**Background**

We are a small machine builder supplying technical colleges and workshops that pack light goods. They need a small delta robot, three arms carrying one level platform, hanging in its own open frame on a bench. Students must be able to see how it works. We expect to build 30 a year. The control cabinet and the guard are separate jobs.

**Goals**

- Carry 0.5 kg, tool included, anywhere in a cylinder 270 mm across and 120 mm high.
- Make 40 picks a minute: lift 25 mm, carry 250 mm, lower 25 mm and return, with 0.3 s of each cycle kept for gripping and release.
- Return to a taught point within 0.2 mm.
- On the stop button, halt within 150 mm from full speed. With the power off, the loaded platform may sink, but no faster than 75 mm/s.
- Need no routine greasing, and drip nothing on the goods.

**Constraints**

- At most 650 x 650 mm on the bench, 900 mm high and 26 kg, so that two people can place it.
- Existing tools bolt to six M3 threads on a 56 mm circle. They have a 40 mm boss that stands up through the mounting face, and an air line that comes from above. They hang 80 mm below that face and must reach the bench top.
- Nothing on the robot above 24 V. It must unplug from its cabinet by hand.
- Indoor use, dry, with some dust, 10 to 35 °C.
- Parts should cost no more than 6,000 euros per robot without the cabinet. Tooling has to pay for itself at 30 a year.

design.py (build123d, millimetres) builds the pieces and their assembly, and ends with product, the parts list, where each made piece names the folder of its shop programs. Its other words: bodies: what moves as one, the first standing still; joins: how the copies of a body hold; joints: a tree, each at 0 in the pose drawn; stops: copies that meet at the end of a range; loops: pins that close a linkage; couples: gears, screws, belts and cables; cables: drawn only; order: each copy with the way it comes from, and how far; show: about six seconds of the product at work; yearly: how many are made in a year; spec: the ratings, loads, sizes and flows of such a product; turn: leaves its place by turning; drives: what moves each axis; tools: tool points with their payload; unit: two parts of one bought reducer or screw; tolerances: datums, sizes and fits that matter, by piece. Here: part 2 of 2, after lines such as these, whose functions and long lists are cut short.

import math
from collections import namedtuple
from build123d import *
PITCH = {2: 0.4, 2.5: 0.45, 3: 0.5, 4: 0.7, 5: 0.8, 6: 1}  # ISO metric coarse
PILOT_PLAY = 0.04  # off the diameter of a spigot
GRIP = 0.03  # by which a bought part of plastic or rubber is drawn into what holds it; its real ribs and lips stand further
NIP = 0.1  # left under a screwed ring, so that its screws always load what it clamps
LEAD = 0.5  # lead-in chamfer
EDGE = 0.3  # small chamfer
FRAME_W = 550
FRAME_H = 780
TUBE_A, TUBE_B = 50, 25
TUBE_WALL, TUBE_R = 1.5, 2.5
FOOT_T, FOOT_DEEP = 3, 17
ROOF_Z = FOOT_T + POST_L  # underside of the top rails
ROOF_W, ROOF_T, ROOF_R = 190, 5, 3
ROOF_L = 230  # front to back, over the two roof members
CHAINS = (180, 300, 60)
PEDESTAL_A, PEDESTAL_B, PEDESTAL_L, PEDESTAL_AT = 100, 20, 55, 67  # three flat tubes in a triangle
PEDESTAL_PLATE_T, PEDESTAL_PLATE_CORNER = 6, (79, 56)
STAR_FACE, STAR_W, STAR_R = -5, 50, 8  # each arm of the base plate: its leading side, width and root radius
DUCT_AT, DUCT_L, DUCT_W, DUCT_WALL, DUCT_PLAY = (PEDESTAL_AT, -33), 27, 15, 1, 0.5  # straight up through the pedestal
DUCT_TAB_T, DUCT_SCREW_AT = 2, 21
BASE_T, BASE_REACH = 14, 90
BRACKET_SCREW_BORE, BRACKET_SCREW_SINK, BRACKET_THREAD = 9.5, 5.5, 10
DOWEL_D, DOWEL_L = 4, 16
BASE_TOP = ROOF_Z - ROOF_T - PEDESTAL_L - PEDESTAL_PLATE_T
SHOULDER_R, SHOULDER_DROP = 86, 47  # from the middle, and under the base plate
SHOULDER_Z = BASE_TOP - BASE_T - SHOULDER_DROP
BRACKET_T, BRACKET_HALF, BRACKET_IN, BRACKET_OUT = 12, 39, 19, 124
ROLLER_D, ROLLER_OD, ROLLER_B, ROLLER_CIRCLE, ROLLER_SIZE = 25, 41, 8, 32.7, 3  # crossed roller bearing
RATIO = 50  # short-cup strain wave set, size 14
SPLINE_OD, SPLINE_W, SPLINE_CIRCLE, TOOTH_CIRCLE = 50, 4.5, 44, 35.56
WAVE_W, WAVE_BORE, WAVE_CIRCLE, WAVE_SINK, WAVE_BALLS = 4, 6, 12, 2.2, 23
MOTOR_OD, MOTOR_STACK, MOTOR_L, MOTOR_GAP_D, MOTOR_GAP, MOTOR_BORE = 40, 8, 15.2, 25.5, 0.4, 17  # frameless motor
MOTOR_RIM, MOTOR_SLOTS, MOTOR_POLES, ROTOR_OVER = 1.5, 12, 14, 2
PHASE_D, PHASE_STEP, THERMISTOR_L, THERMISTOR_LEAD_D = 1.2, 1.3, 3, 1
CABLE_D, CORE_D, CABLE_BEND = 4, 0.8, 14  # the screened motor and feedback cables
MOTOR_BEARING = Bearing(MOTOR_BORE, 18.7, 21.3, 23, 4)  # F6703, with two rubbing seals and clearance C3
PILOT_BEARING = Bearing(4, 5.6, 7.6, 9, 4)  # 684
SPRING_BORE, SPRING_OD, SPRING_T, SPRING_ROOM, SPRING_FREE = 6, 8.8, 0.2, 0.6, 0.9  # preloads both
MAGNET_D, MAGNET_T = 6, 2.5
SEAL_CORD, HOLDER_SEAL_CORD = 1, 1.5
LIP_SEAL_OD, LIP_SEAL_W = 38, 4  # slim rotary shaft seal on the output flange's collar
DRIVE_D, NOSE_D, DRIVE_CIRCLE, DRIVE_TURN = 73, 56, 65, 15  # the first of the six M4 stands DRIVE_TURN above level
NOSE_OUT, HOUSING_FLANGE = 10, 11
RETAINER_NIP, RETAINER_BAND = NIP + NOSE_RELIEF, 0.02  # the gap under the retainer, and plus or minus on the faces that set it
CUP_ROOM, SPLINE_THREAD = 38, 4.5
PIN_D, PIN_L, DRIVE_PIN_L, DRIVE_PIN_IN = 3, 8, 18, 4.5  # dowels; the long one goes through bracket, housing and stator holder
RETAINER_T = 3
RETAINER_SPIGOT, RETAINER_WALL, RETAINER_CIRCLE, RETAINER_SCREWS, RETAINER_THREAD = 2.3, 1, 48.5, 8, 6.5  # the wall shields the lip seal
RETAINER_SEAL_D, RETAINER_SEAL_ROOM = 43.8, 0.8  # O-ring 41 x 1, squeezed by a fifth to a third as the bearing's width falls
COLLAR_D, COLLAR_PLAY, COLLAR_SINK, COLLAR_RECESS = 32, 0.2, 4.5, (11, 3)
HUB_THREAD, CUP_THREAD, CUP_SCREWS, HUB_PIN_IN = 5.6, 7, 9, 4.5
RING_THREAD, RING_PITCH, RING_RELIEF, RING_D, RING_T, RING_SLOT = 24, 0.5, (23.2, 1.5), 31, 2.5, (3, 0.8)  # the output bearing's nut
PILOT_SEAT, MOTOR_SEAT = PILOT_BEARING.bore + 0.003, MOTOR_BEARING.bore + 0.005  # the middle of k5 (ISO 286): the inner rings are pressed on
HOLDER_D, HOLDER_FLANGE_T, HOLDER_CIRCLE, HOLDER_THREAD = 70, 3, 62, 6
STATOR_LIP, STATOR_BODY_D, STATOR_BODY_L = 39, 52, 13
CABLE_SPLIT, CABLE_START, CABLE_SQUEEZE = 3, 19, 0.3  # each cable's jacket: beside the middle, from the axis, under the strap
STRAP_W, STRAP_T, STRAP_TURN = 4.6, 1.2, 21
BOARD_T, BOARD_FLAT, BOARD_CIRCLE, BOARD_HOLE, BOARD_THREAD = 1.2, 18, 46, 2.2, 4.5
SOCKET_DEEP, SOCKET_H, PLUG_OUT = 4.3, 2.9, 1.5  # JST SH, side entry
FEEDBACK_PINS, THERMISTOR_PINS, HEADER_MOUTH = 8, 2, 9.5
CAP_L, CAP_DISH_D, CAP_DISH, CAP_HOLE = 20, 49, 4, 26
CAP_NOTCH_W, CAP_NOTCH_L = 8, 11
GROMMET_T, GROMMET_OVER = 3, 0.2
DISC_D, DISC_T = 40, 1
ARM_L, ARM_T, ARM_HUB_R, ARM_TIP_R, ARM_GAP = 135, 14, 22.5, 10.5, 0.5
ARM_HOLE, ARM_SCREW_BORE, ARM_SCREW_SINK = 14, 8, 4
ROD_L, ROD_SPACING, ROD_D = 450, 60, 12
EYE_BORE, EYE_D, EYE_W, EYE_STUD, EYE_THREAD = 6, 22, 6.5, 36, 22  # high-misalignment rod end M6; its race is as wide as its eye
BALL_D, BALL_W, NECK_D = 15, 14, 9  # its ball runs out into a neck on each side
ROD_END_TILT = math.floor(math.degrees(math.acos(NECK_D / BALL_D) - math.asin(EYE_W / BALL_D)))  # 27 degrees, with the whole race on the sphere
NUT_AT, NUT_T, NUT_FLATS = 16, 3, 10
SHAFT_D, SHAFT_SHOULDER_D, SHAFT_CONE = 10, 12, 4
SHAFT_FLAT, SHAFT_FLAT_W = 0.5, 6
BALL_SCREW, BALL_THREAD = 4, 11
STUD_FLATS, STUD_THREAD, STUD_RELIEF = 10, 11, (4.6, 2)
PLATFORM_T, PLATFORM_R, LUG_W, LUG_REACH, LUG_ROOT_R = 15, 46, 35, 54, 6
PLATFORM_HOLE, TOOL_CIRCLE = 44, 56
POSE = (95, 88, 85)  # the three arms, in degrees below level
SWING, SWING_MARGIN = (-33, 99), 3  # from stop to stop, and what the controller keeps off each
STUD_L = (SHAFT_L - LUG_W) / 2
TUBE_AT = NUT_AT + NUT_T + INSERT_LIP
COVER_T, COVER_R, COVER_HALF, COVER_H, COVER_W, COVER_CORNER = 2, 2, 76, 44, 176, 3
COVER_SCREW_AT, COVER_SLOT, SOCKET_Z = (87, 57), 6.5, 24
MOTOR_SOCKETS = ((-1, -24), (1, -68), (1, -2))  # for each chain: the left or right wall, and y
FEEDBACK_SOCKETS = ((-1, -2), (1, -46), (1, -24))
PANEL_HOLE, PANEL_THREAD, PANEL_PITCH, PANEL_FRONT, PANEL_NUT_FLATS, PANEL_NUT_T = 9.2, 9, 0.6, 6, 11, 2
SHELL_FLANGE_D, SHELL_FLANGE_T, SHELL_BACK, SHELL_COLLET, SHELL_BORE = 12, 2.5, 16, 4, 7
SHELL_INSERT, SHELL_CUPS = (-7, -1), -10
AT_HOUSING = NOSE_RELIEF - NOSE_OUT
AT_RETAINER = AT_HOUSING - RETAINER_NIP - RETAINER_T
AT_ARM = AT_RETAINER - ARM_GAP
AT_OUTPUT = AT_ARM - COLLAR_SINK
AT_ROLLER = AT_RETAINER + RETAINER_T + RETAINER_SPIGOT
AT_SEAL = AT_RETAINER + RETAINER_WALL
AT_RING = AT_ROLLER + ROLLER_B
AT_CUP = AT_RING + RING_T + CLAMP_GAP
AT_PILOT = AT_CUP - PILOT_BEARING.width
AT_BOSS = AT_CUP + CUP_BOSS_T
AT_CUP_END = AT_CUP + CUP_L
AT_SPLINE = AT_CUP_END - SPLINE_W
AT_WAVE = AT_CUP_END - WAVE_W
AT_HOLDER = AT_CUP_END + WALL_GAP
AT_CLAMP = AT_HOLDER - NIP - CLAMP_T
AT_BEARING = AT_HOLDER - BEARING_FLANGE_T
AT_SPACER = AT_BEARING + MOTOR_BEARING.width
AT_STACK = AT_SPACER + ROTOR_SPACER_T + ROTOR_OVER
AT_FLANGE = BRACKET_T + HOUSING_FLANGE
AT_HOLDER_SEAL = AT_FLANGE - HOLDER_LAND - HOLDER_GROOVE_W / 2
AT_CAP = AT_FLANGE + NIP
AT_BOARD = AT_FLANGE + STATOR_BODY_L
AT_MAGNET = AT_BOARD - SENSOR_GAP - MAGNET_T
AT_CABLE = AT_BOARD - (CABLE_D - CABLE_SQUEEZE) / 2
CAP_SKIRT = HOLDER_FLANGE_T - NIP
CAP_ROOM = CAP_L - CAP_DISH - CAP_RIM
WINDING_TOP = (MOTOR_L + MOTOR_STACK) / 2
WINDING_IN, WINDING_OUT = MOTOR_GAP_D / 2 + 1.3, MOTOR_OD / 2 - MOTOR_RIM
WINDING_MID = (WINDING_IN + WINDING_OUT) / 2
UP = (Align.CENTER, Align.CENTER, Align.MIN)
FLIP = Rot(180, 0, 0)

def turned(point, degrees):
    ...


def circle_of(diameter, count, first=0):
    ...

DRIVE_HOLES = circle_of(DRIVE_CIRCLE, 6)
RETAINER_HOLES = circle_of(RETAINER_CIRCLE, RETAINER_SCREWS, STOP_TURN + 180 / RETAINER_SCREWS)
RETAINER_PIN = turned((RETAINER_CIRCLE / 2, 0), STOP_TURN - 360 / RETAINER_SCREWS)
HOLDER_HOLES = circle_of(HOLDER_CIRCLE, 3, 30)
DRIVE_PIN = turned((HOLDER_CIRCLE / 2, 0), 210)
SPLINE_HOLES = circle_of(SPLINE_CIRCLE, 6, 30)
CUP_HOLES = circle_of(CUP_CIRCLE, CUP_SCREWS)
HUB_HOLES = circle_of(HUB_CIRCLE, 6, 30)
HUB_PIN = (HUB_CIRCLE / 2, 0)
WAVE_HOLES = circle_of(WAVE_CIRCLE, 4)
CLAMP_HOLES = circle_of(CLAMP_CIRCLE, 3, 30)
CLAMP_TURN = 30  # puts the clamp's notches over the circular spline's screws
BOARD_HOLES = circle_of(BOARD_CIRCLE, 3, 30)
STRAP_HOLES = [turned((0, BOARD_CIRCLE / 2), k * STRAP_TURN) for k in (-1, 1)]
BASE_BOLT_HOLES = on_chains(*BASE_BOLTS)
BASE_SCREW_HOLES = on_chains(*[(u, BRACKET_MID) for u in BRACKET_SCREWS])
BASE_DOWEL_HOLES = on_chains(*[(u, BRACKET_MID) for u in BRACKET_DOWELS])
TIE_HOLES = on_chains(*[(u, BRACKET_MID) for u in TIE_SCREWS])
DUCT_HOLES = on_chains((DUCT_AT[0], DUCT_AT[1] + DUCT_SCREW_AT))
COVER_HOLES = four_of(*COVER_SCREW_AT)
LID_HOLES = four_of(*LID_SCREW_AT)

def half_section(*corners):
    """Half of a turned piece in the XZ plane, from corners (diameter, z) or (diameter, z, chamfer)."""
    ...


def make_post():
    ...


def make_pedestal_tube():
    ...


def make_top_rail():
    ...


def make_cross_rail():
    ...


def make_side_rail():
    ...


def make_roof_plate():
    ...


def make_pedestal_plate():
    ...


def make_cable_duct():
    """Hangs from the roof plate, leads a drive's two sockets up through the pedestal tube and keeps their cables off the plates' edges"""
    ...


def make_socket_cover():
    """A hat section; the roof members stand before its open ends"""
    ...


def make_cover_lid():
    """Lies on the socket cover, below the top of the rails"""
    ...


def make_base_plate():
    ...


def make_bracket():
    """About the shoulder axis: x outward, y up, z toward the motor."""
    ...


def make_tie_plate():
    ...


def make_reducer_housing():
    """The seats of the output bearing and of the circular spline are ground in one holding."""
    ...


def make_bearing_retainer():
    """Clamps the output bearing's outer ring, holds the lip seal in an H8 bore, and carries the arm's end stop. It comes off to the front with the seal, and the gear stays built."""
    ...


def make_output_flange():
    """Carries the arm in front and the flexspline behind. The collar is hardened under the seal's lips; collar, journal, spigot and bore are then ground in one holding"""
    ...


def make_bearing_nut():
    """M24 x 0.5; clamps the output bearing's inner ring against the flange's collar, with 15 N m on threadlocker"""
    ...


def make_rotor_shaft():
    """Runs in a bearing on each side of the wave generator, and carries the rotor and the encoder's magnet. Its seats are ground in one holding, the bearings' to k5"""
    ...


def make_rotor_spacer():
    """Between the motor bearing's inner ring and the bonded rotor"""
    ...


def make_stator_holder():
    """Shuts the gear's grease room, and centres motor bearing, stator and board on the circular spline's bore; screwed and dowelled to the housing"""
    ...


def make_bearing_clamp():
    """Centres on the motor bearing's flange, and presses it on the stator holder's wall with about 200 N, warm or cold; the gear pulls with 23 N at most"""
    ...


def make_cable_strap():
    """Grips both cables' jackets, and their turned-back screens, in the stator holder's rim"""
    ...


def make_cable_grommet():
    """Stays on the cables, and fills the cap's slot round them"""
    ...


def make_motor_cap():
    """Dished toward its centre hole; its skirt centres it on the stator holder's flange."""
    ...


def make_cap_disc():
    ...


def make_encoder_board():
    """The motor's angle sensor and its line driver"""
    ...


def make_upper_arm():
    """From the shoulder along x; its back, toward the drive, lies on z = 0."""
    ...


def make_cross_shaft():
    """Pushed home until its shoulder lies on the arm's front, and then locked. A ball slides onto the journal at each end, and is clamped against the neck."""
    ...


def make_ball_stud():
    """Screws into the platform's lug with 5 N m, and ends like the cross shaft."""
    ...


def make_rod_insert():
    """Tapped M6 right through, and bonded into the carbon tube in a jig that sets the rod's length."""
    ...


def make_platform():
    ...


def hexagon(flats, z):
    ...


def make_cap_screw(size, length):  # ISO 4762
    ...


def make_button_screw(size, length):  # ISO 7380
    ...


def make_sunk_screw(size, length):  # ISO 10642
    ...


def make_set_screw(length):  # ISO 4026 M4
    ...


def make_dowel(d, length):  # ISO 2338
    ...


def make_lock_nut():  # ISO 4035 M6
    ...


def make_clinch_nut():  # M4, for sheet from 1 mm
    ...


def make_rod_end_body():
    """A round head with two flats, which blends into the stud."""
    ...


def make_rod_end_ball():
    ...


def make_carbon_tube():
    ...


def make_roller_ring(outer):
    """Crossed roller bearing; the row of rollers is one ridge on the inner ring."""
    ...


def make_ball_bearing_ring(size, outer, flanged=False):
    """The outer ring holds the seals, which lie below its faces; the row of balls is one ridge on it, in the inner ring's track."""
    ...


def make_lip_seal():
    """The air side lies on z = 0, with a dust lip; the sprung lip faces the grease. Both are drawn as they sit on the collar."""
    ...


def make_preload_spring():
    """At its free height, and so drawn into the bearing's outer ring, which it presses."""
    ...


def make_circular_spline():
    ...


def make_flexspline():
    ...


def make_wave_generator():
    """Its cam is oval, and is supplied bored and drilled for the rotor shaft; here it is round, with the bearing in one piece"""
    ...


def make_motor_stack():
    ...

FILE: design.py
def make_motor_windings():
    tall = WINDING_TOP - MOTOR_STACK
    with BuildPart() as windings:
        for root, tip in ((0, -tall), (MOTOR_STACK, WINDING_TOP)):
            revolve(half_section((2 * WINDING_IN, root), (2 * WINDING_OUT, root), (2 * WINDING_OUT, tip, 1), (2 * WINDING_IN, tip, 1)), Axis.Z)
            with Locations((0, 0, tip)):
                with PolarLocations(WINDING_MID, MOTOR_SLOTS, 180 / MOTOR_SLOTS):  # between the coils
                    Box(8, 0.8, 1.5 * tall, mode=Mode.SUBTRACT)
    return windings.part


def make_motor_rotor():
    outer, length = MOTOR_GAP_D / 2 - MOTOR_GAP, MOTOR_STACK + 2 * ROTOR_OVER
    with BuildPart() as rotor:
        with Locations((0, 0, MOTOR_STACK / 2)):
            Cylinder(outer, length)
            Hole(MOTOR_BORE / 2)
            with PolarLocations(outer, MOTOR_POLES):  # between the magnets
                Box(4.2, 0.5, length, mode=Mode.SUBTRACT)
    return rotor.part


def make_motor_leads():
    """The three cores of the motor cable, laced down toward +y, and the thermistor."""
    with BuildPart() as leads:
        with Locations(*[Location((CABLE_SPLIT + k * PHASE_STEP, WINDING_IN, WINDING_TOP + PHASE_D / 2), (-90, 0, 0)) for k in (-1, 0, 1)]):
            Cylinder(PHASE_D / 2, CABLE_START - WINDING_IN, align=UP)
        with Locations((WINDING_MID, 0, WINDING_TOP)):
            Box(THERMISTOR_L / 2, THERMISTOR_L, THERMISTOR_L / 2, align=UP)
    return leads.part


def make_magnet():
    with BuildPart() as magnet:
        Cylinder(MAGNET_D / 2, MAGNET_T, align=UP)
        chamfer(magnet.edges().filter_by(GeomType.CIRCLE), 0.2)
    return magnet.part


def make_o_ring(bore, cord):
    with BuildPart() as ring:
        Torus((bore + cord) / 2, cord / 2)
    return ring.part


def make_board_socket(pins):
    """JST SH on z = 0; its mouth lies on y = 0 and faces +y."""
    with BuildPart() as socket:
        Box(pins + 2, SOCKET_DEEP, SOCKET_H, align=(Align.CENTER, Align.MAX, Align.MIN))
        with Locations((0, 0, SOCKET_H / 2)):
            Box(pins + 0.7, SOCKET_DEEP - 1, SOCKET_H - 0.9, align=(Align.CENTER, Align.MAX, Align.CENTER), mode=Mode.SUBTRACT)
    return socket.part


def make_board_plug(pins, cores=0):
    """Cores: the length over which the crimped cores gather into their jacket, drawn as one flat band"""
    with BuildPart() as plug:
        with Locations((0, 0, SOCKET_H / 2)):
            Box(pins + 0.7 + 2 * GRIP, SOCKET_DEEP - 1, SOCKET_H - 0.9, align=(Align.CENTER, Align.MAX, Align.CENTER))
            Box(pins + 2, PLUG_OUT, SOCKET_H - 0.9, align=(Align.CENTER, Align.MIN, Align.CENTER))
        if cores:
            with BuildSketch(Plane.XY.offset(SOCKET_H / 2)):
                Polygon((-pins / 2, PLUG_OUT), (pins / 2, PLUG_OUT), (CABLE_D / 2, PLUG_OUT + cores), (-CABLE_D / 2, PLUG_OUT + cores), align=None)
            extrude(amount=CORE_D / 2, both=True)
    return plug.part


def make_foot():
    """Ribbed plug for tube 50 x 25; the post's end lies on z = 0."""
    def slab(inset, z):
        with BuildSketch(Plane.XY.offset(z)) as outline:
            RectangleRounded(TUBE_B - 2 * inset, TUBE_A - 2 * inset, max(TUBE_R - inset, 0.5))
        return outline.sketch

    with BuildPart() as foot:
        extrude(slab(0, 0), amount=-FOOT_T)
        extrude(slab(TUBE_WALL + 1.2, 0), amount=FOOT_DEEP)
        for k in range(1, 5):
            extrude(slab(TUBE_WALL - GRIP, k * FOOT_DEEP / 5), amount=1)
        extrude(slab(TUBE_WALL + 2.8, 0), amount=FOOT_DEEP, mode=Mode.SUBTRACT)
    return foot.part


MOTOR_CONTACTS = (circle_of(2.4, 3, 90), 0.9)  # places and diameter
FEEDBACK_CONTACTS = (circle_of(3.8, 8) + [(0, 0)], 0.5)


def make_socket_shell():
    """The panel's back lies on z = 0."""
    with BuildPart() as shell:
        revolve(half_section((CABLE_D, -SHELL_BACK), (PANEL_THREAD, -SHELL_BACK, 1), (PANEL_THREAD, -SHELL_FLANGE_T), (SHELL_FLANGE_D, -SHELL_FLANGE_T, LEAD), (SHELL_FLANGE_D, 0),
                             (PANEL_THREAD, 0), (PANEL_THREAD, PANEL_FRONT, EDGE), (SHELL_BORE, PANEL_FRONT), (SHELL_BORE, SHELL_COLLET - SHELL_BACK), (CABLE_D, SHELL_COLLET - SHELL_BACK)), Axis.Z)
        with Locations((0, SHELL_BORE / 2, 0)):  # slot for the plug's key
            Box(1, 0.8, PANEL_FRONT, align=UP, mode=Mode.SUBTRACT)
    return shell.part


def make_socket_insert(places, d):
    with BuildPart() as insert:
        with Locations((0, 0, SHELL_INSERT[0])):
            Cylinder((SHELL_BORE + GRIP) / 2, SHELL_INSERT[1] - SHELL_INSERT[0], align=UP)
        with Locations(*places):
            Hole(d / 2 + 0.03)
    return insert.part


def make_socket_contacts(places, d):
    with BuildPart() as contacts:
        with Locations(*[(*p, SHELL_CUPS) for p in places]):
            Cylinder(d / 2, PANEL_FRONT / 2 - SHELL_CUPS, align=UP)
    return contacts.part


def make_socket_nut():
    with BuildPart() as nut:
        extrude(hexagon(PANEL_NUT_FLATS, COVER_T), amount=PANEL_NUT_T)
        Hole(PANEL_THREAD / 2 + 0.04)
    return nut.part


# ================================================================ places
def point(place, x=0, y=0, z=0):
    return (place * Pos(x, y, z)).position


def way(place, x=0, y=0, z=1):
    return (point(place, x, y, z) - place.position).normalized()


def platform_centre(elbows):
    """Where the three spheres of the rods' length meet, below the elbows."""
    a, b, c = [e.position - way(chain, 1, 0, 0) * PLATFORM_R for e, chain in zip(elbows, CHAIN)]
    normal = (b - a).cross(c - a)
    centre = a + (normal.cross(b - a) * (c - a).dot(c - a) + (c - a).cross(normal) * (b - a).dot(b - a)) / (2 * normal.dot(normal))
    return centre - normal.normalized() * math.sqrt(ROD_L ** 2 - (centre - a).length ** 2)


def shoulder_angle(chain, x, y, drop):
    """Degrees below level that put the platform at (x, y), drop under the shoulders."""
    u, w = turned((x, y), -CHAINS[chain])
    u, w = u + PLATFORM_R - SHOULDER_R, w - (STAR_FACE - AT_ARM + ARM_T / 2)
    reach = math.hypot(u, drop)
    return math.degrees(math.atan2(drop, u) - math.acos((ARM_L ** 2 + reach ** 2 + w ** 2 - ROD_L ** 2) / (2 * ARM_L * reach)))


CHAIN = [Rot(0, 0, a) for a in CHAINS]
SHOULDER = [c * Location((SHOULDER_R, STAR_FACE, SHOULDER_Z), (90, 0, 0)) for c in CHAIN]  # z toward the motor
FIXED = [s * Rot(0, 0, DRIVE_TURN) for s in SHOULDER]
OUTPUT = [s * Rot(0, 0, -angle) for s, angle in zip(SHOULDER, POSE)]
ARM = [o * Pos(0, 0, AT_ARM) * FLIP for o in OUTPUT]
ELBOW = [a * Pos(ARM_L, 0, ARM_T / 2) for a in ARM]
PLATFORM = Pos(platform_centre(ELBOW))
LUG = [PLATFORM * c * Location((PLATFORM_R, 0, 0), (-90, 0, 0)) for c in CHAIN]
SIDES = (Pos(0, 0, ROD_SPACING / 2), FLIP * Pos(0, 0, ROD_SPACING / 2))  # z points away from the pair's middle
UPPER_BALL = [e * side for e in ELBOW for side in SIDES]
LOWER_BALL = [lug * side for lug in LUG for side in SIDES]
ROD = [Plane(top.position, x_dir=way(top).cross(top.position - low.position), z_dir=top.position - low.position).location for top, low in zip(UPPER_BALL, LOWER_BALL)]
ROD_END = [r * end for r in ROD for end in (Pos(), Pos(0, 0, -ROD_L) * FLIP)]  # upper, lower; the stud points to -z
BALL = [ball for pair in zip(UPPER_BALL, LOWER_BALL) for ball in pair]
CLAMP = [f * Location((0, 0, AT_CLAMP), (0, 0, CLAMP_TURN)) for f in FIXED]
BOARD = [f * Location((0, 0, AT_BOARD + BOARD_T), (0, 180, 0)) for f in FIXED]  # its parts face the motor
FEEDBACK_PLUG = [b * Pos(CABLE_SPLIT, HEADER_MOUTH, BOARD_T) for b in BOARD]
THERMISTOR_PLUG = [b * Location((0, -HEADER_MOUTH, BOARD_T), (0, 0, 180)) for b in BOARD]
POST = [Pos(i * (FRAME_W - TUBE_B) / 2, j * (FRAME_W - TUBE_A) / 2, FOOT_T) for i, j in ((-1, -1), (1, -1), (1, 1), (-1, 1))]
RAIL_OUT, FLOOR_RAIL_Z, TOP_RAIL_Z = (FRAME_W - TUBE_B) / 2, FOOT_T + TUBE_A / 2, ROOF_Z + TUBE_A / 2
MOTOR_SOCKET, FEEDBACK_SOCKET = [[Location((wall * COVER_HALF, y, ROOF_Z + SOCKET_Z), (90, wall * 90, 0)) for wall, y in row] for row in (MOTOR_SOCKETS, FEEDBACK_SOCKETS)]


def copies(piece, places, z=0, holes=((0, 0),), turn=Pos()):
    """The piece at station z of each place, once for each hole."""
    return [place * Pos(*hole, z) * turn * piece for place in places for hole in holes]


if __name__ == "__main__":
    HERE = [Pos()]
    assembly = Compound(children=[
        *copies(make_post(), POST),  # Post
        *copies(make_top_rail(), [Rot(0, 0, a) * Pos(0, -RAIL_OUT) for a in (0, 90, 180, 270)], TOP_RAIL_Z),  # Top rail
        *copies(make_cross_rail(), [Pos(0, j * RAIL_OUT, FLOOR_RAIL_Z) * FLIP for j in (-1, 1)] + [Pos(0, j * (ROOF_L - TUBE_B) / 2, TOP_RAIL_Z) for j in (-1, 1)]),  # Cross rail
        *copies(make_side_rail(), [Location((i * RAIL_OUT, 0, FLOOR_RAIL_Z), (180, 0, 90)) for i in (-1, 1)]),  # Side rail
        *copies(make_foot(), POST),  # Foot
        Pos(0, 0, ROOF_Z - ROOF_T) * make_roof_plate(),  # Roof plate-1
        *copies(make_pedestal_tube(), CHAIN, BASE_TOP + PEDESTAL_PLATE_T, [(PEDESTAL_AT, 0)]),  # Pedestal tube
        Pos(0, 0, BASE_TOP) * make_pedestal_plate(),  # Pedestal plate-1
        *copies(make_cable_duct(), CHAIN, ROOF_Z, [DUCT_AT]),  # Cable duct
        *copies(make_button_screw(4, 6), HERE, ROOF_Z + DUCT_TAB_T, DUCT_HOLES),  # Duct screw
        Pos(0, 0, ROOF_Z) * make_socket_cover(),  # Socket cover-1
        *copies(make_button_screw(4, 6), HERE, ROOF_Z + COVER_T, COVER_HOLES),  # Cover screw
        *copies(make_clinch_nut(), HERE, ROOF_Z + COVER_H - COVER_T, LID_HOLES, FLIP),  # Lid nut
        Pos(0, 0, ROOF_Z + COVER_H) * make_cover_lid(),  # Cover lid-1
        *copies(make_button_screw(4, 6), HERE, ROOF_Z + COVER_H + COVER_T, LID_HOLES),  # Lid screw
        *copies(make_socket_shell(), MOTOR_SOCKET),  # Motor socket
        *copies(make_socket_insert(*MOTOR_CONTACTS), MOTOR_SOCKET),  # Motor socket insert
        *copies(make_socket_contacts(*MOTOR_CONTACTS), MOTOR_SOCKET),  # Motor socket pins
        *copies(make_socket_nut(), MOTOR_SOCKET),  # Motor socket nut
        *copies(make_socket_shell(), FEEDBACK_SOCKET),  # Feedback socket
        *copies(make_socket_insert(*FEEDBACK_CONTACTS), FEEDBACK_SOCKET),  # Feedback socket insert
        *copies(make_socket_contacts(*FEEDBACK_CONTACTS), FEEDBACK_SOCKET),  # Feedback socket contacts
        *copies(make_socket_nut(), FEEDBACK_SOCKET),  # Feedback socket nut
        Pos(0, 0, BASE_TOP - BASE_T) * make_base_plate(),  # Base plate-1
        *copies(make_button_screw(6, 20), HERE, BASE_TOP - BASE_T, BASE_BOLT_HOLES, FLIP),  # Base bolt
        *copies(make_bracket(), SHOULDER),  # Bracket
        *copies(make_dowel(DOWEL_D, DOWEL_L), HERE, BASE_TOP - BASE_T - DOWEL_L / 2, BASE_DOWEL_HOLES),  # Bracket dowel
        *copies(make_cap_screw(5, 16), HERE, BASE_TOP - BRACKET_SCREW_SINK, BASE_SCREW_HOLES),  # Bracket screw
        Pos(0, 0, SHOULDER_Z - BRACKET_HALF) * make_tie_plate(),  # Tie plate-1
        *copies(make_button_screw(4, 20), HERE, SHOULDER_Z - BRACKET_HALF, TIE_HOLES, FLIP),  # Tie screw
        *copies(make_reducer_housing(), FIXED, AT_HOUSING),  # Reducer housing
        *copies(make_cap_screw(4, 16), FIXED, 0, DRIVE_HOLES, FLIP),  # Drive screw
        *copies(make_dowel(PIN_D, DRIVE_PIN_L), FIXED, BRACKET_T - DRIVE_PIN_IN, [DRIVE_PIN]),  # Drive dowel
        *copies(make_roller_ring(True), FIXED, AT_ROLLER),  # Output bearing outer ring
        *copies(make_roller_ring(False), OUTPUT, AT_ROLLER),  # Output bearing inner ring
        *copies(make_dowel(PIN_D, PIN_L), FIXED, AT_RETAINER + NIP, [RETAINER_PIN]),  # Retainer dowel
        *copies(make_o_ring(ROLLER_OD, SEAL_CORD), FIXED, AT_HOUSING - RETAINER_NIP + RETAINER_SEAL_ROOM / 2),  # Retainer seal
        *copies(make_bearing_retainer(), FIXED, AT_RETAINER),  # Bearing retainer
        *copies(make_sunk_screw(2.5, 8), FIXED, AT_RETAINER, RETAINER_HOLES, FLIP),  # Retainer screw
        *copies(make_output_flange(), OUTPUT, AT_OUTPUT),  # Output flange
        *copies(make_lip_seal(), FIXED, AT_SEAL),  # Output seal
        *copies(make_bearing_nut(), OUTPUT, AT_RING),  # Bearing nut
        *copies(make_flexspline(), OUTPUT, AT_CUP),  # Flexspline
        *copies(make_cap_screw(3, 8), OUTPUT, AT_BOSS, CUP_HOLES),  # Flexspline screw
        *copies(make_circular_spline(), FIXED, AT_SPLINE),  # Circular spline
        *copies(make_button_screw(3, 8), FIXED, AT_CUP_END, SPLINE_HOLES),  # Spline screw
        *copies(make_preload_spring(), OUTPUT, AT_PILOT - SPRING_ROOM),  # Preload spring
        *copies(make_ball_bearing_ring(PILOT_BEARING, True), OUTPUT, AT_PILOT),  # Pilot bearing outer ring
        *copies(make_ball_bearing_ring(PILOT_BEARING, False), FIXED, AT_PILOT),  # Pilot bearing inner ring
        *copies(make_rotor_shaft(), FIXED, AT_PILOT),  # Rotor shaft
        *copies(make_wave_generator(), FIXED, AT_WAVE),  # Wave generator
        *copies(make_cap_screw(2, 5), FIXED, AT_WAVE + WAVE_SINK, WAVE_HOLES, FLIP),  # Wave screw
        *copies(make_ball_bearing_ring(MOTOR_BEARING, True, flanged=True), FIXED, AT_BEARING),  # Motor bearing outer ring
        *copies(make_ball_bearing_ring(MOTOR_BEARING, False), FIXED, AT_BEARING),  # Motor bearing inner ring
        *copies(make_bearing_clamp(), CLAMP),  # Bearing clamp
        *copies(make_sunk_screw(2, 6), CLAMP, 0, CLAMP_HOLES, FLIP),  # Clamp screw
        *copies(make_rotor_spacer(), FIXED, AT_SPACER),  # Rotor spacer
        *copies(make_magnet(), FIXED, AT_MAGNET),  # Encoder magnet
        *copies(make_motor_rotor(), FIXED, AT_STACK),  # Motor rotor
        *copies(make_motor_stack(), FIXED, AT_STACK),  # Motor stator
        *copies(make_motor_windings(), FIXED, AT_STACK),  # Motor windings
        *copies(make_motor_leads(), FIXED, AT_STACK),  # Motor leads
        *copies(make_stator_holder(), FIXED, AT_HOLDER),  # Stator holder
        *copies(make_o_ring(SPLINE_OD - 2 * HOLDER_SEAL_CORD, HOLDER_SEAL_CORD), FIXED, AT_HOLDER_SEAL),  # Holder seal
        *copies(make_sunk_screw(3, 8), FIXED, AT_FLANGE + HOLDER_FLANGE_T, HOLDER_HOLES),  # Holder screw
        *copies(make_encoder_board(), BOARD),  # Encoder board
        *copies(make_board_socket(FEEDBACK_PINS), FEEDBACK_PLUG),  # Feedback header
        *copies(make_board_plug(FEEDBACK_PINS, CABLE_START - HEADER_MOUTH - PLUG_OUT), FEEDBACK_PLUG),  # Feedback plug
        *copies(make_board_socket(THERMISTOR_PINS), THERMISTOR_PLUG),  # Thermistor header
        *copies(make_board_plug(THERMISTOR_PINS), THERMISTOR_PLUG),  # Thermistor plug
        *copies(make_cap_screw(2, 5), FIXED, AT_BOARD + BOARD_T, BOARD_HOLES),  # Board screw
        *copies(make_cable_strap(), FIXED, AT_BOARD),  # Cable strap
        *copies(make_cap_screw(2, 5), FIXED, AT_BOARD + STRAP_T, STRAP_HOLES),  # Strap screw
        *copies(make_cable_grommet(), FIXED, AT_CAP + CAP_SKIRT, [(0, STATOR_BODY_D / 2 + GROMMET_T)], Rot(90, 0, 0)),  # Cable grommet
        *copies(make_motor_cap(), FIXED, AT_CAP),  # Motor cap
        *copies(make_cap_disc(), FIXED, AT_CAP + CAP_ROOM - DISC_T),  # Cap disc
        *copies(make_cap_screw(4, 14), FIXED, AT_CAP + CAP_L - CAP_NOTCH_L, DRIVE_HOLES),  # Cap screw
        *copies(make_upper_arm(), ARM),  # Upper arm
        *copies(make_dowel(PIN_D, PIN_L), ARM, COLLAR_SINK - HUB_PIN_IN, [HUB_PIN]),  # Hub dowel
        *copies(make_cap_screw(4, 10), ARM, ARM_T - ARM_SCREW_SINK, HUB_HOLES),  # Hub screw
        *copies(make_cross_shaft(), ELBOW),  # Cross shaft
        *copies(make_set_screw(6), [e * Rot(a, 0, 0) for e in ELBOW for a in (90, -90)], SHAFT_D / 2 - SHAFT_FLAT + 6),  # Shaft set screw
        *copies(make_carbon_tube(), ROD, TUBE_AT - ROD_L),  # Rod tube
        *copies(make_rod_insert(), ROD_END, -NUT_AT - NUT_T, turn=FLIP),  # Rod insert
        *copies(make_lock_nut(), ROD_END, -NUT_AT, turn=FLIP),  # Lock nut
        *copies(make_rod_end_body(), ROD_END),  # Rod end
        *copies(make_rod_end_ball(), BALL),  # Rod end ball
        *copies(make_button_screw(BALL_SCREW, 10), UPPER_BALL, BALL_W / 2),  # Elbow screw
        *copies(make_ball_stud(), LOWER_BALL, -BALL_W / 2 - STUD_L),  # Ball stud
        *copies(make_button_screw(BALL_SCREW, 10), LOWER_BALL, BALL_W / 2),  # Platform screw
        PLATFORM * make_platform(),  # Platform-1
    ])


# ================================================================ product
def own(name, k, count=1):
    """The copies of a piece that belong to chain or rod k, counted from 0."""
    return [f"{name}-{k * count + i + 1}" for i in range(count)]


def one(name, k):
    return f"{name}-{k + 1}"


def made(folder, material, finish, **more):
    return {"folder": folder, "material": material, "finish": finish, **more}


def unit(name, material, finish, grams, **more):
    return {"bought": name, "material": material, "finish": finish, "grams": grams, **more}


def thread(male, size, pitch, start, end):
    return [{"male": male, "d": size, "pitch": pitch, "from": [0, 0, start], "to": [0, 0, end]}]


def put(names, start=None, travel=30):
    step = {"put": [names] if isinstance(names, str) else names}
    return step if start is None else {**step, "from": list(start), "travel": travel}


def group(name, steps, start, travel):
    return [{"group": name, "steps": steps}, put("@" + name, start, travel)]


ABOVE, BELOW, LEFT, RIGHT, FRONT, BACK = (0, 0, 1), (0, 0, -1), (-1, 0, 0), (1, 0, 0), (0, -1, 0), (0, 1, 0)


def frame_steps():
    """MIG welded in a jig; its two plates are then drilled and tapped, and it is painted as one."""
    pedestal = [put("Pedestal plate-1"), put(own("Pedestal tube", 0, 3), ABOVE), put("Roof plate-1", ABOVE)]
    roof = [put("Top rail-2"), put(["Cross rail-3", "Cross rail-4"], LEFT), put("Top rail-4", LEFT), put("Top rail-1", FRONT), put("Top rail-3", BACK),
            *group("pedestal", pedestal, BELOW, 30)]
    return [put("Cross rail-1"), put("Post-1", LEFT), put("Post-2", RIGHT), put(own("Side rail", 0, 2), BACK), put(["Post-3", "Post-4"], BACK),
            put("Cross rail-2", BACK, 60), *group("roof", roof, ABOVE, 100), put(own("Foot", 0, 4), BELOW),
            put(own("Cable duct", 0, 3), ABOVE, 70), put(own("Duct screw", 0, 3), ABOVE, 60)]


def head_steps():
    head = [put("Base plate-1"), put(own("Bracket dowel", 0, 6), BELOW), put(own("Bracket", 0, 3), BELOW), put(own("Bracket screw", 0, 9), ABOVE)]
    return [*group("head", head, BELOW, 30), put(own("Base bolt", 0, 6), BELOW), put("Tie plate-1", BELOW), put(own("Tie screw", 0, 6), BELOW)]

def drive_steps(k):
    """Built, greased, wired and tried on the bench, with a socket on each of its two cables. These go up the duct, and the drive follows into its bracket."""
    back, front, up = way(FIXED[k]), -way(FIXED[k]), way(FIXED[k], 0, 1, 0)

    def rings(bearing):
        return [one(f"{bearing} bearing {ring} ring", k) for ring in ("outer", "inner")]

    def stretched(seal):  # an O-ring is whole, and is stretched into its groove
        return {"put": own(seal, k), "in_place": "opened"}

    output = [put(one("Output flange", k)), put(one("Hub dowel", k), front, 10), put(rings("Output"), back, 20), put(one("Bearing nut", k), back, 10)]
    retainer = [put(one("Bearing retainer", k)), put(one("Output seal", k), back, 10)]
    shaft = [put(one("Rotor shaft", k)), put(one("Wave generator", k), front, 20), put(own("Wave screw", k, 4), front, 20), put(rings("Pilot"), front, 10)]
    motor = [put(one("Stator holder", k)), stretched("Holder seal"), put(rings("Motor"), front, 10), put(one("Bearing clamp", k), front, 10), put(own("Clamp screw", k, 3), front, 10),
             put([one(name, k) for name in ("Motor stator", "Motor windings", "Motor leads")], back), *group(f"shaft set {k + 1}", shaft, front, 25),
             put(one("Rotor spacer", k), back, 20), put(one("Motor rotor", k), back, 20), put(one("Encoder magnet", k), back, 8)]
    board = [put(one("Encoder board", k)), put([one("Feedback header", k), one("Thermistor header", k)], front, 5),
             put(one("Feedback plug", k), up, 8), put(one("Thermistor plug", k), -up, 8)]
    cap = [put(one("Motor cap", k)), put(one("Cap disc", k), front)]
    drive = [put(one("Reducer housing", k)), put(one("Drive dowel", k), back, 20), put(one("Retainer dowel", k), front, 10), *group(f"output {k + 1}", output, front, 25),
             put(one("Retainer seal", k), front, 15), *group(f"retainer set {k + 1}", retainer, front, 20), put(own("Retainer screw", k, RETAINER_SCREWS), front, 20),
             put(one("Flexspline", k), back), put(own("Flexspline screw", k, CUP_SCREWS), back, 35),
             put(one("Circular spline", k), back), put(own("Spline screw", k, 6), back), put(one("Preload spring", k), back),
             *group(f"motor set {k + 1}", motor, back, 30), put(own("Holder screw", k, 3), back, 20),
             *group(f"board set {k + 1}", board, back, 10), put(own("Board screw", k, 3), back, 10), put(one("Cable grommet", k), up, 15),
             put(one("Cable strap", k), back, 10), put(own("Strap screw", k, 2), back, 10), *group(f"cap set {k + 1}", cap, back, 20), put(own("Cap screw", k, 6), back)]
    return [*group(f"drive {k + 1}", drive, back, 32), put(own("Drive screw", k, 6), front)]


def cover_steps():
    """Through the window each socket is pushed into its hole from inside; nothing is soldered or wired on the robot."""
    steps = [*group("cover", [put("Socket cover-1"), put(own("Lid nut", 0, 4), BELOW, 5)], ABOVE, 60), put(own("Cover screw", 0, 4), ABOVE, 60)]
    for kind, contacts, places in (("Motor socket", "pins", MOTOR_SOCKET), ("Feedback socket", "contacts", FEEDBACK_SOCKET)):
        for k, place in enumerate(places):
            socket = [one(name, k) for name in (kind, f"{kind} insert", f"{kind} {contacts}")]
            steps += [{"put": socket, "path": [list(-way(place) * COVER_HALF / 2), [0, 0, COVER_H]]}, put(one(f"{kind} nut", k), way(place), 10)]
    return [*steps, put("Cover lid-1", ABOVE, 10), put(own("Lid screw", 0, 4), ABOVE, 10)]


def arm_steps(k):
    out = way(ARM[k])
    arm = [put(one("Upper arm", k)), put(one("Cross shaft", k), out, 40),
           put(one("Shaft set screw", 2 * k), way(ELBOW[k], 0, -1, 0), 10), put(one("Shaft set screw", 2 * k + 1), way(ELBOW[k], 0, 1, 0), 10)]
    return [*group(f"arm set {k + 1}", arm, out, 12), put(own("Hub screw", k, 6), out, 16)]


def rod_steps(i):
    out, rod = way(UPPER_BALL[i]), [put(one("Rod tube", i))]
    for e in (2 * i, 2 * i + 1):
        end = [put([one("Rod end", e), one("Rod end ball", e)]), put(one("Lock nut", e), -way(ROD_END[e]), 25)]
        rod += [put(one("Rod insert", e), way(ROD_END[e])), *group(f"rod end set {e + 1}", end, way(ROD_END[e]), 25)]
    platform = [put("Platform-1"), *[put(one("Ball stud", n), way(LOWER_BALL[n]), 15) for n in range(6)]]
    return [*group(f"rod set {i + 1}", rod, out, 25), put(one("Elbow screw", i), out, 12),
            *(group("platform set", platform, -out, 20) if i == 0 else []), put(one("Platform screw", i), out, 12)]


def through(*stations):
    return [["frame", list(at), list(Vector(heading).normalized())] for at, heading in stations]


def cable(d, finish, *stations):
    return {"d": d, "finish": finish, "through": through(*stations)}


def bend(start, heading, toward, radius, degrees=90):
    """Stations along an arc, one every 45 degrees."""
    heading, toward = Vector(heading), Vector(toward).normalized()
    turns = [turned((1, 0), angle) for angle in range(0, degrees + 1, 45)]
    return [(Vector(start) + (heading * s + toward * (1 - c)) * radius, heading * c + toward * s) for c, s in turns]


def drive_cable(k, across, rise_at, socket):
    """From under the strap out of the motor cap, up through the base plate and the duct, and in a loop to its socket."""
    radial, cups, collet = way(FIXED[k], 0, 1, 0), point(socket, z=SHELL_CUPS), point(socket, z=-SHELL_BACK)
    rise, out = point(CHAIN[k], DUCT_AT[0], rise_at, ROOF_Z + SOCKET_Z - CABLE_BEND), way(socket)
    route = [(point(FIXED[k], across, CABLE_START, AT_CABLE), radial), (point(FIXED[k], across, STATOR_BODY_D / 2 + GROMMET_T, AT_CABLE), radial),
             (point(CHAIN[k], DUCT_AT[0] + across, STAR_FACE - AT_CABLE, BASE_TOP), ABOVE)]
    if (collet - rise).dot(out) > 2 * CABLE_BEND:
        route += [*bend(rise, ABOVE, (collet.X - rise.X, 1.5 * (collet.Y - rise.Y)), CABLE_BEND), (collet, out)]
    else:  # it comes up beside its own wall, and turns back to it
        route += bend(rise, ABOVE, -out, CABLE_BEND)
        route += bend(route[-1][0], -out, FRONT, (rise.Y - collet.Y) / 2, 180)[1:]
    return cable(CABLE_D, GREY, *route, (cups, out))


def thermistor_lead(k):
    """Lies in a loop on the windings, so that the board can be lifted and unplugged."""
    z, radius = AT_BOARD - SOCKET_H / 2, 3.5 * THERMISTOR_LEAD_D
    loop = [((WINDING_MID, -THERMISTOR_L / 2, z), FRONT), *bend((radius, -HEADER_MOUTH - PLUG_OUT - radius, z), LEFT, BACK, radius)]
    return cable(THERMISTOR_LEAD_D, "grey plastic", *[(point(FIXED[k], *at), way(FIXED[k], *heading)) for at, heading in loop])


def go(x, y, drop, seconds):
    return {"move": {f"shoulder {k + 1}": round(shoulder_angle(k, x, y, drop) - POSE[k], 1) for k in range(3)}, "seconds": seconds}


def visit(x, y):
    """Across at the travelling height, down to the work and up again."""
    return [go(x, y, TRAVEL_DROP, 0.6), go(x, y, WORK_DROP, 0.2), go(x, y, TRAVEL_DROP, 0.2)]


TRAVEL_DROP, WORK_DROP, WORK_R = 485, 510, 150
PAYLOAD_KG, PLATFORM_KG, GRAVITY = 0.5, 0.3, 9.81
STOP_DECEL = 20  # m/s2 at the platform; moves are planned with 15 at most
RISE_AT = (-38, -28)  # where the motor cable and the feedback cable leave the duct
STEEL, ALUMINIUM, STAINLESS, BLUE, BLACK, GREY = "mild steel S235", "aluminium 6061-T6", "stainless steel 303", "#0b4a9a paint", "blackened steel", "light grey plastic"
MOTOR = "frameless torque motor 40 x 8, bore 17, 0.1 N m, with thermistor and screened cable, 24 V"
GEARS = "strain wave reducer, short cup component set 14, 50 to 1, 3.7 N m"
ROLLER = "crossed roller bearing 25 x 41 x 8, split outer ring, 3.83 kN"
ROD_END_M6 = f"high-misalignment rod end M6, male, right-hand, bore 6, necked ball 15 x 14, PTFE liner, tilts {ROD_END_TILT} degrees, 6 kN"
SEALED_BEARING = "flanged ball bearing F6703-2RS C3, 17 x 23 x 4, rubbing seals, 1 kN"
POWER = "push-pull connector size 0, keyed power socket for a panel, with cable collet, 3 pins, 24 V, 8 A"
SIGNAL = "push-pull connector size 0, keyed signal socket for a panel, with cable collet, 9 pins, 30 V, 2 A"
WELDS = [("Cross rail-1", "Post-1"), ("Cross rail-1", "Post-2"), ("Cross rail-2", "Post-3"), ("Cross rail-2", "Post-4"),
         ("Side rail-1", "Post-1"), ("Side rail-1", "Post-4"), ("Side rail-2", "Post-2"), ("Side rail-2", "Post-3"),
         *[(one("Top rail", k), other) for k in range(4) for other in (one("Top rail", (k + 1) % 4), one("Post", k), one("Post", (k + 1) % 4))],
         *[(member, other) for member in ("Cross rail-3", "Cross rail-4") for other in ("Top rail-2", "Top rail-4", "Roof plate-1")],
         *[(tube, plate) for tube in own("Pedestal tube", 0, 3) for plate in ("Roof plate-1", "Pedestal plate-1")]]

product = {
    "name": "Mini delta robot in a frame",
    "yearly": 30,
    "pieces": {
        "Post": made("post", STEEL, BLUE),
        "Top rail": made("top_rail", STEEL, BLUE),
        "Cross rail": made("cross_rail", STEEL, BLUE),
        "Side rail": made("side_rail", STEEL, BLUE),
        "Roof plate": made("roof_plate", STEEL, BLUE),
        "Pedestal tube": made("pedestal_tube", STEEL, BLUE),
        "Pedestal plate": made("pedestal_plate", STEEL, BLUE),
        "Socket cover": made("socket_cover", "steel DC01", BLUE),
        "Cover lid": made("cover_lid", "steel DC01", BLUE),
        "Cable duct": made("cable_duct", "PA12", "black plastic"),
        "Base plate": made("base_plate", ALUMINIUM, "aluminium"),
        "Bracket": made("bracket", ALUMINIUM, "aluminium"),
        "Tie plate": made("tie_plate", ALUMINIUM, "aluminium"),
        "Reducer housing": made("reducer_housing", "steel C45", BLACK),
        "Bearing retainer": made("bearing_retainer", "steel C45", BLACK),
        "Output flange": made("output_flange", "steel C45", BLACK, threads=thread(True, RING_THREAD, RING_PITCH, AT_RING - AT_OUTPUT, AT_CUP - AT_OUTPUT)),
        "Bearing nut": made("bearing_nut", "steel C45", BLACK, threads=thread(False, RING_THREAD, RING_PITCH, 0, RING_T)),
        "Rotor shaft": made("rotor_shaft", STAINLESS, "stainless steel"),  # not magnetic, for the encoder's sake
        "Rotor spacer": made("rotor_spacer", STAINLESS, "stainless steel"),
        "Stator holder": made("stator_holder", ALUMINIUM, "aluminium"),
        "Bearing clamp": made("bearing_clamp", "steel C45", BLACK),
        "Cable strap": made("cable_strap", "stainless steel 304", "stainless steel"),
        "Cable grommet": made("cable_grommet", "rubber EPDM", "black rubber"),
        "Motor cap": made("motor_cap", ALUMINIUM, "aluminium"),
        "Cap disc": made("cap_disc", "ABS", "black plastic"),
        "Encoder board": made("encoder_board", "FR4", "green"),
        "Upper arm": made("upper_arm", ALUMINIUM, "aluminium"),
        "Cross shaft": made("cross_shaft", STAINLESS, "stainless steel"),
        "Ball stud": made("ball_stud", "steel C45", BLACK, threads=thread(True, EYE_BORE, PITCH[EYE_BORE], -STUD_RELIEF[1], -STUD_THREAD)),
        "Rod insert": made("rod_insert", ALUMINIUM, "aluminium"),
        "Platform": made("platform", ALUMINIUM, "aluminium"),
        "Motor stator": unit(MOTOR, "laminated silicon steel", "steel", 29.5),
        "Motor windings": unit(MOTOR, "copper, potted", "copper", 30),
        "Motor rotor": unit(MOTOR, "steel ring with neodymium magnets", "nickel", 22.4),
        "Motor leads": unit(MOTOR, "copper wire in ptfe", GREY, 0.2),
        "Circular spline": unit(GEARS, "cast iron", "grey steel", 32),
        "Flexspline": unit(GEARS, "alloy steel", "bright steel", 10),
        "Wave generator": unit(GEARS, "bearing steel", "bright steel", 23),
        "Output bearing outer ring": unit(ROLLER, "bearing steel", "ground steel", 29),
        "Output bearing inner ring": unit(ROLLER, "bearing steel", "ground steel", 21),
        "Pilot bearing outer ring": {"bought": "BEARING 684"},
        "Pilot bearing inner ring": {"bought": "BEARING 684"},
        "Motor bearing outer ring": unit(SEALED_BEARING, "bearing steel", "ground steel", 3),
        "Motor bearing inner ring": unit(SEALED_BEARING, "bearing steel", "ground steel", 1.4),
        "Preload spring": unit("curved spring washer for bearing 684, 8.8 x 6 x 0.2, 8 N at 0.6", "spring steel", BLACK, 0.05, flexible=True),
        "Retainer seal": {"bought": "ORING 41x1", "material": "rubber NBR", "finish": "black rubber"},
        "Holder seal": {"bought": "ORING 47x1.5", "material": "rubber NBR", "finish": "black rubber"},
        "Output seal": unit("rotary shaft seal 32 x 38 x 4, slim, type AS with garter spring and dust lip, nbr", "rubber NBR", "black rubber", 2.5),
        "Encoder magnet": unit("disc magnet 6 x 2.5, magnetised across, neodymium", "neodymium magnet", "nickel", 0.5),
        "Feedback header": unit("JST SH board socket, 8 pins, side entry, 50 V, 1 A", "PA6", "white plastic", 0.2),
        "Feedback plug": unit("JST SH crimp plug, 8 pins, keyed, 50 V, 1 A", "PA6", "white plastic", 0.1),
        "Thermistor header": unit("JST SH board socket, 2 pins, side entry, 50 V, 1 A", "PA6", "white plastic", 0.06),
        "Thermistor plug": unit("JST SH crimp plug, 2 pins, keyed, 50 V, 1 A", "PA6", "white plastic", 0.04),
        "Rod tube": unit("carbon fibre tube 12 x 10, cut to 408", "carbon fibre", "black plastic", 22),
        "Rod end": unit(ROD_END_M6, "zinc steel", "zinc steel", 17, threads=thread(True, EYE_BORE, PITCH[EYE_BORE], -EYE_STUD, EYE_THREAD - EYE_STUD)),
        "Rod end ball": unit(ROD_END_M6, "bearing steel", "chrome", 11),
        "Motor socket": unit(POWER, "brass, nickel plated", "nickel", 6.2, threads=thread(True, PANEL_THREAD, PANEL_PITCH, 0, PANEL_FRONT)),
        "Motor socket insert": unit(POWER, "peek", "black plastic", 0.3),
        "Motor socket pins": unit(POWER, "brass, gold plated", "gold", 0.2),
        "Motor socket nut": unit(POWER, "brass, nickel plated", "nickel", 0.7, threads=thread(False, PANEL_THREAD, PANEL_PITCH, COVER_T, COVER_T + PANEL_NUT_T)),
        "Feedback socket": unit(SIGNAL, "brass, nickel plated", "nickel", 6.2, threads=thread(True, PANEL_THREAD, PANEL_PITCH, 0, PANEL_FRONT)),
        "Feedback socket insert": unit(SIGNAL, "peek", "black plastic", 0.3),
        "Feedback socket contacts": unit(SIGNAL, "brass, gold plated", "gold", 0.2),
        "Feedback socket nut": unit(SIGNAL, "brass, nickel plated", "nickel", 0.7, threads=thread(False, PANEL_THREAD, PANEL_PITCH, COVER_T, COVER_T + PANEL_NUT_T)),
        "Foot": unit("tube end plug, flat head, for tube 50 x 25 x 1-2.5", "polyethylene", "black plastic", 7),
        # The screws of the head, the drives and the arms are fitted with medium threadlocker.
        "Cover screw": {"bought": "ISO7380 M4x6"},
        "Lid nut": {"bought": "CLINCH M4"},
        "Lid screw": {"bought": "ISO7380 M4x6"},
        "Duct screw": {"bought": "ISO7380 M4x6"},
        "Base bolt": {"bought": "ISO7380 M6x20", "finish": "zinc steel"},
        "Bracket dowel": {"bought": "ISO2338 4x16"},
        "Bracket screw": {"bought": "ISO4762 M5x16"},
        "Tie screw": {"bought": "ISO7380 M4x20", "finish": BLACK},
        "Drive screw": {"bought": "ISO4762 M4x16", "finish": BLACK},
        "Drive dowel": {"bought": "ISO2338 3x18"},
        "Retainer dowel": {"bought": "ISO2338 3x8", "finish": BLACK},
        "Retainer screw": {"bought": "ISO10642 M2.5x8", "finish": BLACK},  # tightened crosswise to 0.3 N m
        "Flexspline screw": {"bought": "ISO4762 M3x8", "finish": BLACK},
        "Spline screw": {"bought": "ISO7380 M3x8", "finish": BLACK},  # low heads, under the stator holder's wall
        "Wave screw": {"bought": "ISO4762 M2x5", "finish": BLACK},
        "Clamp screw": {"bought": "ISO10642 M2x6", "finish": BLACK},
        "Holder screw": {"bought": "ISO10642 M3x8"},
        "Board screw": {"bought": "ISO4762 M2x5"},
        "Strap screw": {"bought": "ISO4762 M2x5"},
        "Cap screw": {"bought": "ISO4762 M4x14", "finish": "stainless steel"},
        "Hub dowel": {"bought": "ISO2338 3x8"},
        "Hub screw": {"bought": "ISO4762 M4x10", "finish": "stainless steel"},
        "Shaft set screw": {"bought": "ISO4026 M4x6", "finish": BLACK},
        "Lock nut": {"bought": "ISO4035 M6"},
        "Elbow screw": {"bought": "ISO7380 M4x10", "finish": "stainless steel"},
        "Platform screw": {"bought": "ISO7380 M4x10", "finish": "stainless steel"},
    },
    "bodies": {
        "frame": [],
        **{f"arm {k + 1}": [*[one(name, k) for name in ("Upper arm", "Output flange", "Output bearing inner ring", "Bearing nut", "Flexspline", "Preload spring",
                                                        "Pilot bearing outer ring", "Hub dowel", "Cross shaft")],
                            *own("Flexspline screw", k, CUP_SCREWS), *own("Hub screw", k, 6), *own("Shaft set screw", k, 2), *own("Elbow screw", k, 2),
                            *own("Rod end ball", k, 4)[::2]] for k in range(3)},
        **{f"rotor {k + 1}": [*[one(name, k) for name in ("Rotor shaft", "Motor rotor", "Rotor spacer", "Encoder magnet", "Wave generator", "Pilot bearing inner ring",
                                                          "Motor bearing inner ring")], *own("Wave screw", k, 4)] for k in range(3)},
        **{f"rod {i + 1}": [one("Rod tube", i), *own("Rod insert", i, 2), *own("Lock nut", i, 2), *own("Rod end", i, 2)] for i in range(6)},
        "platform": ["Platform-1", *own("Ball stud", 0, 6), *own("Platform screw", 0, 6), *own("Rod end ball", 0, 12)[1::2]],
    },
    "joins": [
        *[[a, b, "weld"] for a, b in WELDS],
        *[[one("Foot", k), one("Post", k), "press"] for k in range(4)],
        *[[nut, "Socket cover-1", "press"] for nut in own("Lid nut", 0, 4)],  # clinched: the sheet flows into the nut's groove
        *[[dowel, "Base plate-1", "press"] for dowel in own("Bracket dowel", 0, 6)],
        *[[one(a, k), one(b, k), how] for k in range(3) for a, b, how in (
            ("Hub dowel", "Output flange", "press"), ("Drive dowel", "Reducer housing", "press"), ("Retainer dowel", "Reducer housing", "press"),
            ("Output seal", "Bearing retainer", "press"), ("Motor bearing inner ring", "Rotor shaft", "press"), ("Pilot bearing inner ring", "Rotor shaft", "press"),
            ("Motor rotor", "Rotor shaft", "glue"), ("Motor stator", "Stator holder", "glue"), ("Encoder magnet", "Rotor shaft", "glue"), ("Cap disc", "Motor cap", "glue"),
            ("Feedback header", "Encoder board", "solder"), ("Thermistor header", "Encoder board", "solder"),
            ("Feedback plug", "Feedback header", "press"), ("Thermistor plug", "Thermistor header", "press"),  # plugged in, and held by the contacts' springs
            ("Motor socket insert", "Motor socket", "press"), ("Feedback socket insert", "Feedback socket", "press"))],  # fitted by the sockets' maker
        # The rod ends' friction works at the screws through their balls and at the studs, which are tightened on threadlocker (the screws to 1.5 N m) and can be undone
        *[[one("Elbow screw", i), one("Cross shaft", i // 2), "glue"] for i in range(6)],
        *[[one("Platform screw", i), one("Ball stud", i), "glue"] for i in range(6)],
        *[[stud, "Platform-1", "glue"] for stud in own("Ball stud", 0, 6)],
        *[[one("Rod insert", e), one("Rod tube", e // 2), "glue"] for e in range(12)],
    ],
    # The three shoulders run through SWING together. The controller keeps the platform within 153 of the middle, where the rod ends tilt 22 of their 27 degrees,
    # and from 390 to 530 under the shoulders. It also works the tilt out from the encoders, in jogging too, and stops at 24.
    "joints": [
        *[{"name": f"shoulder {k + 1}", "type": "hinge", "on": "frame", "moves": f"arm {k + 1}", "at": list(point(FIXED[k], z=AT_ROLLER + ROLLER_B / 2)), "axis": list(way(ARM[k])),
           "range": [end - POSE[k] for end in SWING]} for k in range(3)],
        *[{"name": f"motor {k + 1}", "type": "hinge", "on": "frame", "moves": f"rotor {k + 1}", "at": list(point(FIXED[k], z=AT_BEARING + MOTOR_BEARING.width / 2)), "axis": list(way(ARM[k]))} for k in range(3)],
        *[{"name": f"elbow {i + 1}", "type": "ball", "on": f"arm {i // 2 + 1}", "moves": f"rod {i + 1}", "at": list(UPPER_BALL[i].position), "axis": list(way(ARM[i // 2])),
           "range": {"tilt": [-ROD_END_TILT, ROD_END_TILT], "lean": [-ROD_END_TILT, ROD_END_TILT], "turn": [-20, 150]}} for i in range(6)],
        {"name": "platform joint", "type": "ball", "on": "rod 1", "moves": "platform", "at": list(LOWER_BALL[0].position), "axis": list(way(ARM[0])),
         "range": {"tilt": [-ROD_END_TILT, ROD_END_TILT], "lean": [-ROD_END_TILT, ROD_END_TILT], "turn": [-45, 20]}},
    ],
    "stops": [{"joint": f"shoulder {k + 1}", "at": end - POSE[k], "between": [one("Upper arm", k), one("Bearing retainer", k)]} for k in range(3) for end in SWING],
    "loops": [{"between": ["platform", f"rod {i + 1}"], "type": "ball", "at": list(LOWER_BALL[i].position)} for i in range(1, 6)],
    # The rotor turns 50 times against the arm's way. Each gear is filled for life with 3 g of strain wave grease, which the output's lip seal, two O-rings, the stator holder's wall
    # and the sealed motor bearing keep in.
    "couples": [{"follows": f"motor {k + 1}", "drive": f"shoulder {k + 1}", "ratio": -RATIO, "between": [one("Wave generator", k), one("Flexspline", k)], "unit": True} for k in range(3)],
    # 0.1 N m all day and 0.28 N m at peak, x 50 x 75 %
    "drives": [{"joint": f"shoulder {k + 1}", "by": [one("Motor stator", k), one("Motor rotor", k)], "rated": 3.7, "peak": 10, "speed": 360, "brake": False} for k in range(3)],
    "tools": [{"on": "Platform-1", "at": list(point(PLATFORM, z=-PLATFORM_T / 2)), "payload_kg": PAYLOAD_KG}],
    # Rails, all from the control cabinet, which is left out. It holds the mains, the fuses, the three servo drivers and the two-channel stop button.
    #   24 V, 20 A: servo driver 1, 2, 3 (limited to 7.3 A) - Motor socket 1, 2, 3 (8 A) - screened cable 3 x 0.5 mm2 - motor 1, 2, 3 (2.7 A, 7.3 A at peak).
    #   5 V, 0.1 A from each driver, on during a stop too - Feedback socket 1, 2, 3 - screened cable of four twisted pairs - Feedback plug - encoder board.
    #   Encoder (MA702, 12 bits, 390 Hz, absolute in one turn of the motor): SSI clock and data as RS-422 pairs in the same cable. It commutates and places:
    #   a count is about 0.01 mm at the platform, and in the hardest stop it lags by 5 electrical degrees.
    #   Thermistor of each motor: two-core lead - Thermistor plug - encoder board - the fourth pair - the driver. Each screen lies on its socket's shell and under the strap.
    # Homing: the three arms rise together, slowly and at low torque, onto their dowelled upper stops; the encoder's angle there gives the exact zero.
    # Moves: 15 m/s2 and 360 degrees a second at most, which is up to 2.1 m/s at the platform, and 6.3 N m at a shoulder with the rated load.
    # The stop button brakes the platform along its path with STOP_DECEL: 8.9 of the 10 N m at worst, rotor included, and 115 mm in 0.11 s from full speed. That is harder than
    # the move's own braking, so the stop ends short of the move's end, inside the work area. A shunt resistor takes its 4 J. A safety relay cuts the 24 V 0.3 s later (stop category 1).
    # A fault of any one driver shorts the phases of all three motors at once; the platform then runs on by about 100 mm, and the rod ends stay under 23 degrees.
    # No fans and no holding brakes: a relay in each driver shorts its motor's phases when the 24 V is off. The rated load, 0.7 N m an arm,
    # then stays on the drag of gear and seals, or at worst creeps down at under 50 mm a second.
    # The motors stand still, so no cable crosses a joint. The frame is open, and needs a guard round it wherever it works, set for a stopping time of 0.3 s.
    "cables": [lead for k in range(3) for lead in (drive_cable(k, CABLE_SPLIT, RISE_AT[0], MOTOR_SOCKET[k]), drive_cable(k, -CABLE_SPLIT, RISE_AT[1], FEEDBACK_SOCKET[k]), thermistor_lead(k))],
    "order": [*frame_steps(), *head_steps(), *[step for k in range(3) for step in drive_steps(k)], *cover_steps(),
              *[step for k in range(3) for step in arm_steps(k)], *[step for i in range(6) for step in rod_steps(i)]],
    "show": [go(0, 0, TRAVEL_DROP, 1), *visit(-WORK_R, 0), *visit(WORK_R, 0), go(0, 0, TRAVEL_DROP, 0.4), *visit(0, WORK_R), *visit(0, -WORK_R), go(0, 0, TRAVEL_DROP, 0.4),
             *[{"move": {f"shoulder {k + 1}": SWING[0] + off - POSE[k] for k in range(3)}, "seconds": 0.5} for off in (SWING_MARGIN, 0)]],
    "tolerances": {"Rotor shaft": {"features": [{"at": [seat / 2, 0, at - AT_PILOT + size.width / 2], "size": "js5"}
                                                for seat, size, at in ((PILOT_SEAT, PILOT_BEARING, AT_PILOT), (MOTOR_SEAT, MOTOR_BEARING, AT_BEARING))]},
                   "Reducer housing": {"datums": [[0, DRIVE_CIRCLE / 2, BRACKET_T - AT_HOUSING], [(NOSE_D - PILOT_PLAY) / 2, 0, NOSE_OUT], [*DRIVE_PIN, AT_FLANGE - AT_HOUSING - PIN_D]],
                                       "features": [{"at": [d / 2, 0, z], "place": RETAINER_BAND} for d, z in (
                                           (RETAINER_CIRCLE, 0), ((ROLLER_OD + RETAINER_SEAL_D) / 2, RETAINER_SEAL_ROOM - RETAINER_NIP), ((CUP_ROOM + ROLLER_OD) / 2, AT_RING - AT_HOUSING))]},
                   "Bearing retainer": {"datums": [[(LIP_SEAL_OD + ROLLER_OD) / 4, 0, RETAINER_T + RETAINER_SPIGOT], [(ROLLER_OD - PILOT_PLAY) / 2, 0, RETAINER_T + RETAINER_SPIGOT / 2],
                                                   [*RETAINER_PIN, RETAINER_T / 2]],
                                        "features": [{"at": [RETAINER_CIRCLE / 2, 0, RETAINER_T], "place": RETAINER_BAND}]}},
    "spec": {"grams": 21500, "volts": 24, "size": [FRAME_W, FRAME_W, FOOT_T + FRAME_H],
             "mates": [["Platform-1", f"PCD {TOOL_CIRCLE}"]],
             "loads": [{"joint": "shoulder 1", "newton_metres": 10},  # peak torque; then payload and platform in a stop on the way down, and in one sideways
                       {"on": "Platform-1", "newtons": round((PAYLOAD_KG + PLATFORM_KG) * (GRAVITY + STOP_DECEL)), "way": list(BELOW)},
                       {"on": "Platform-1", "newtons": round((PAYLOAD_KG + PLATFORM_KG) * STOP_DECEL), "way": [1, 0, 0]}]},
}
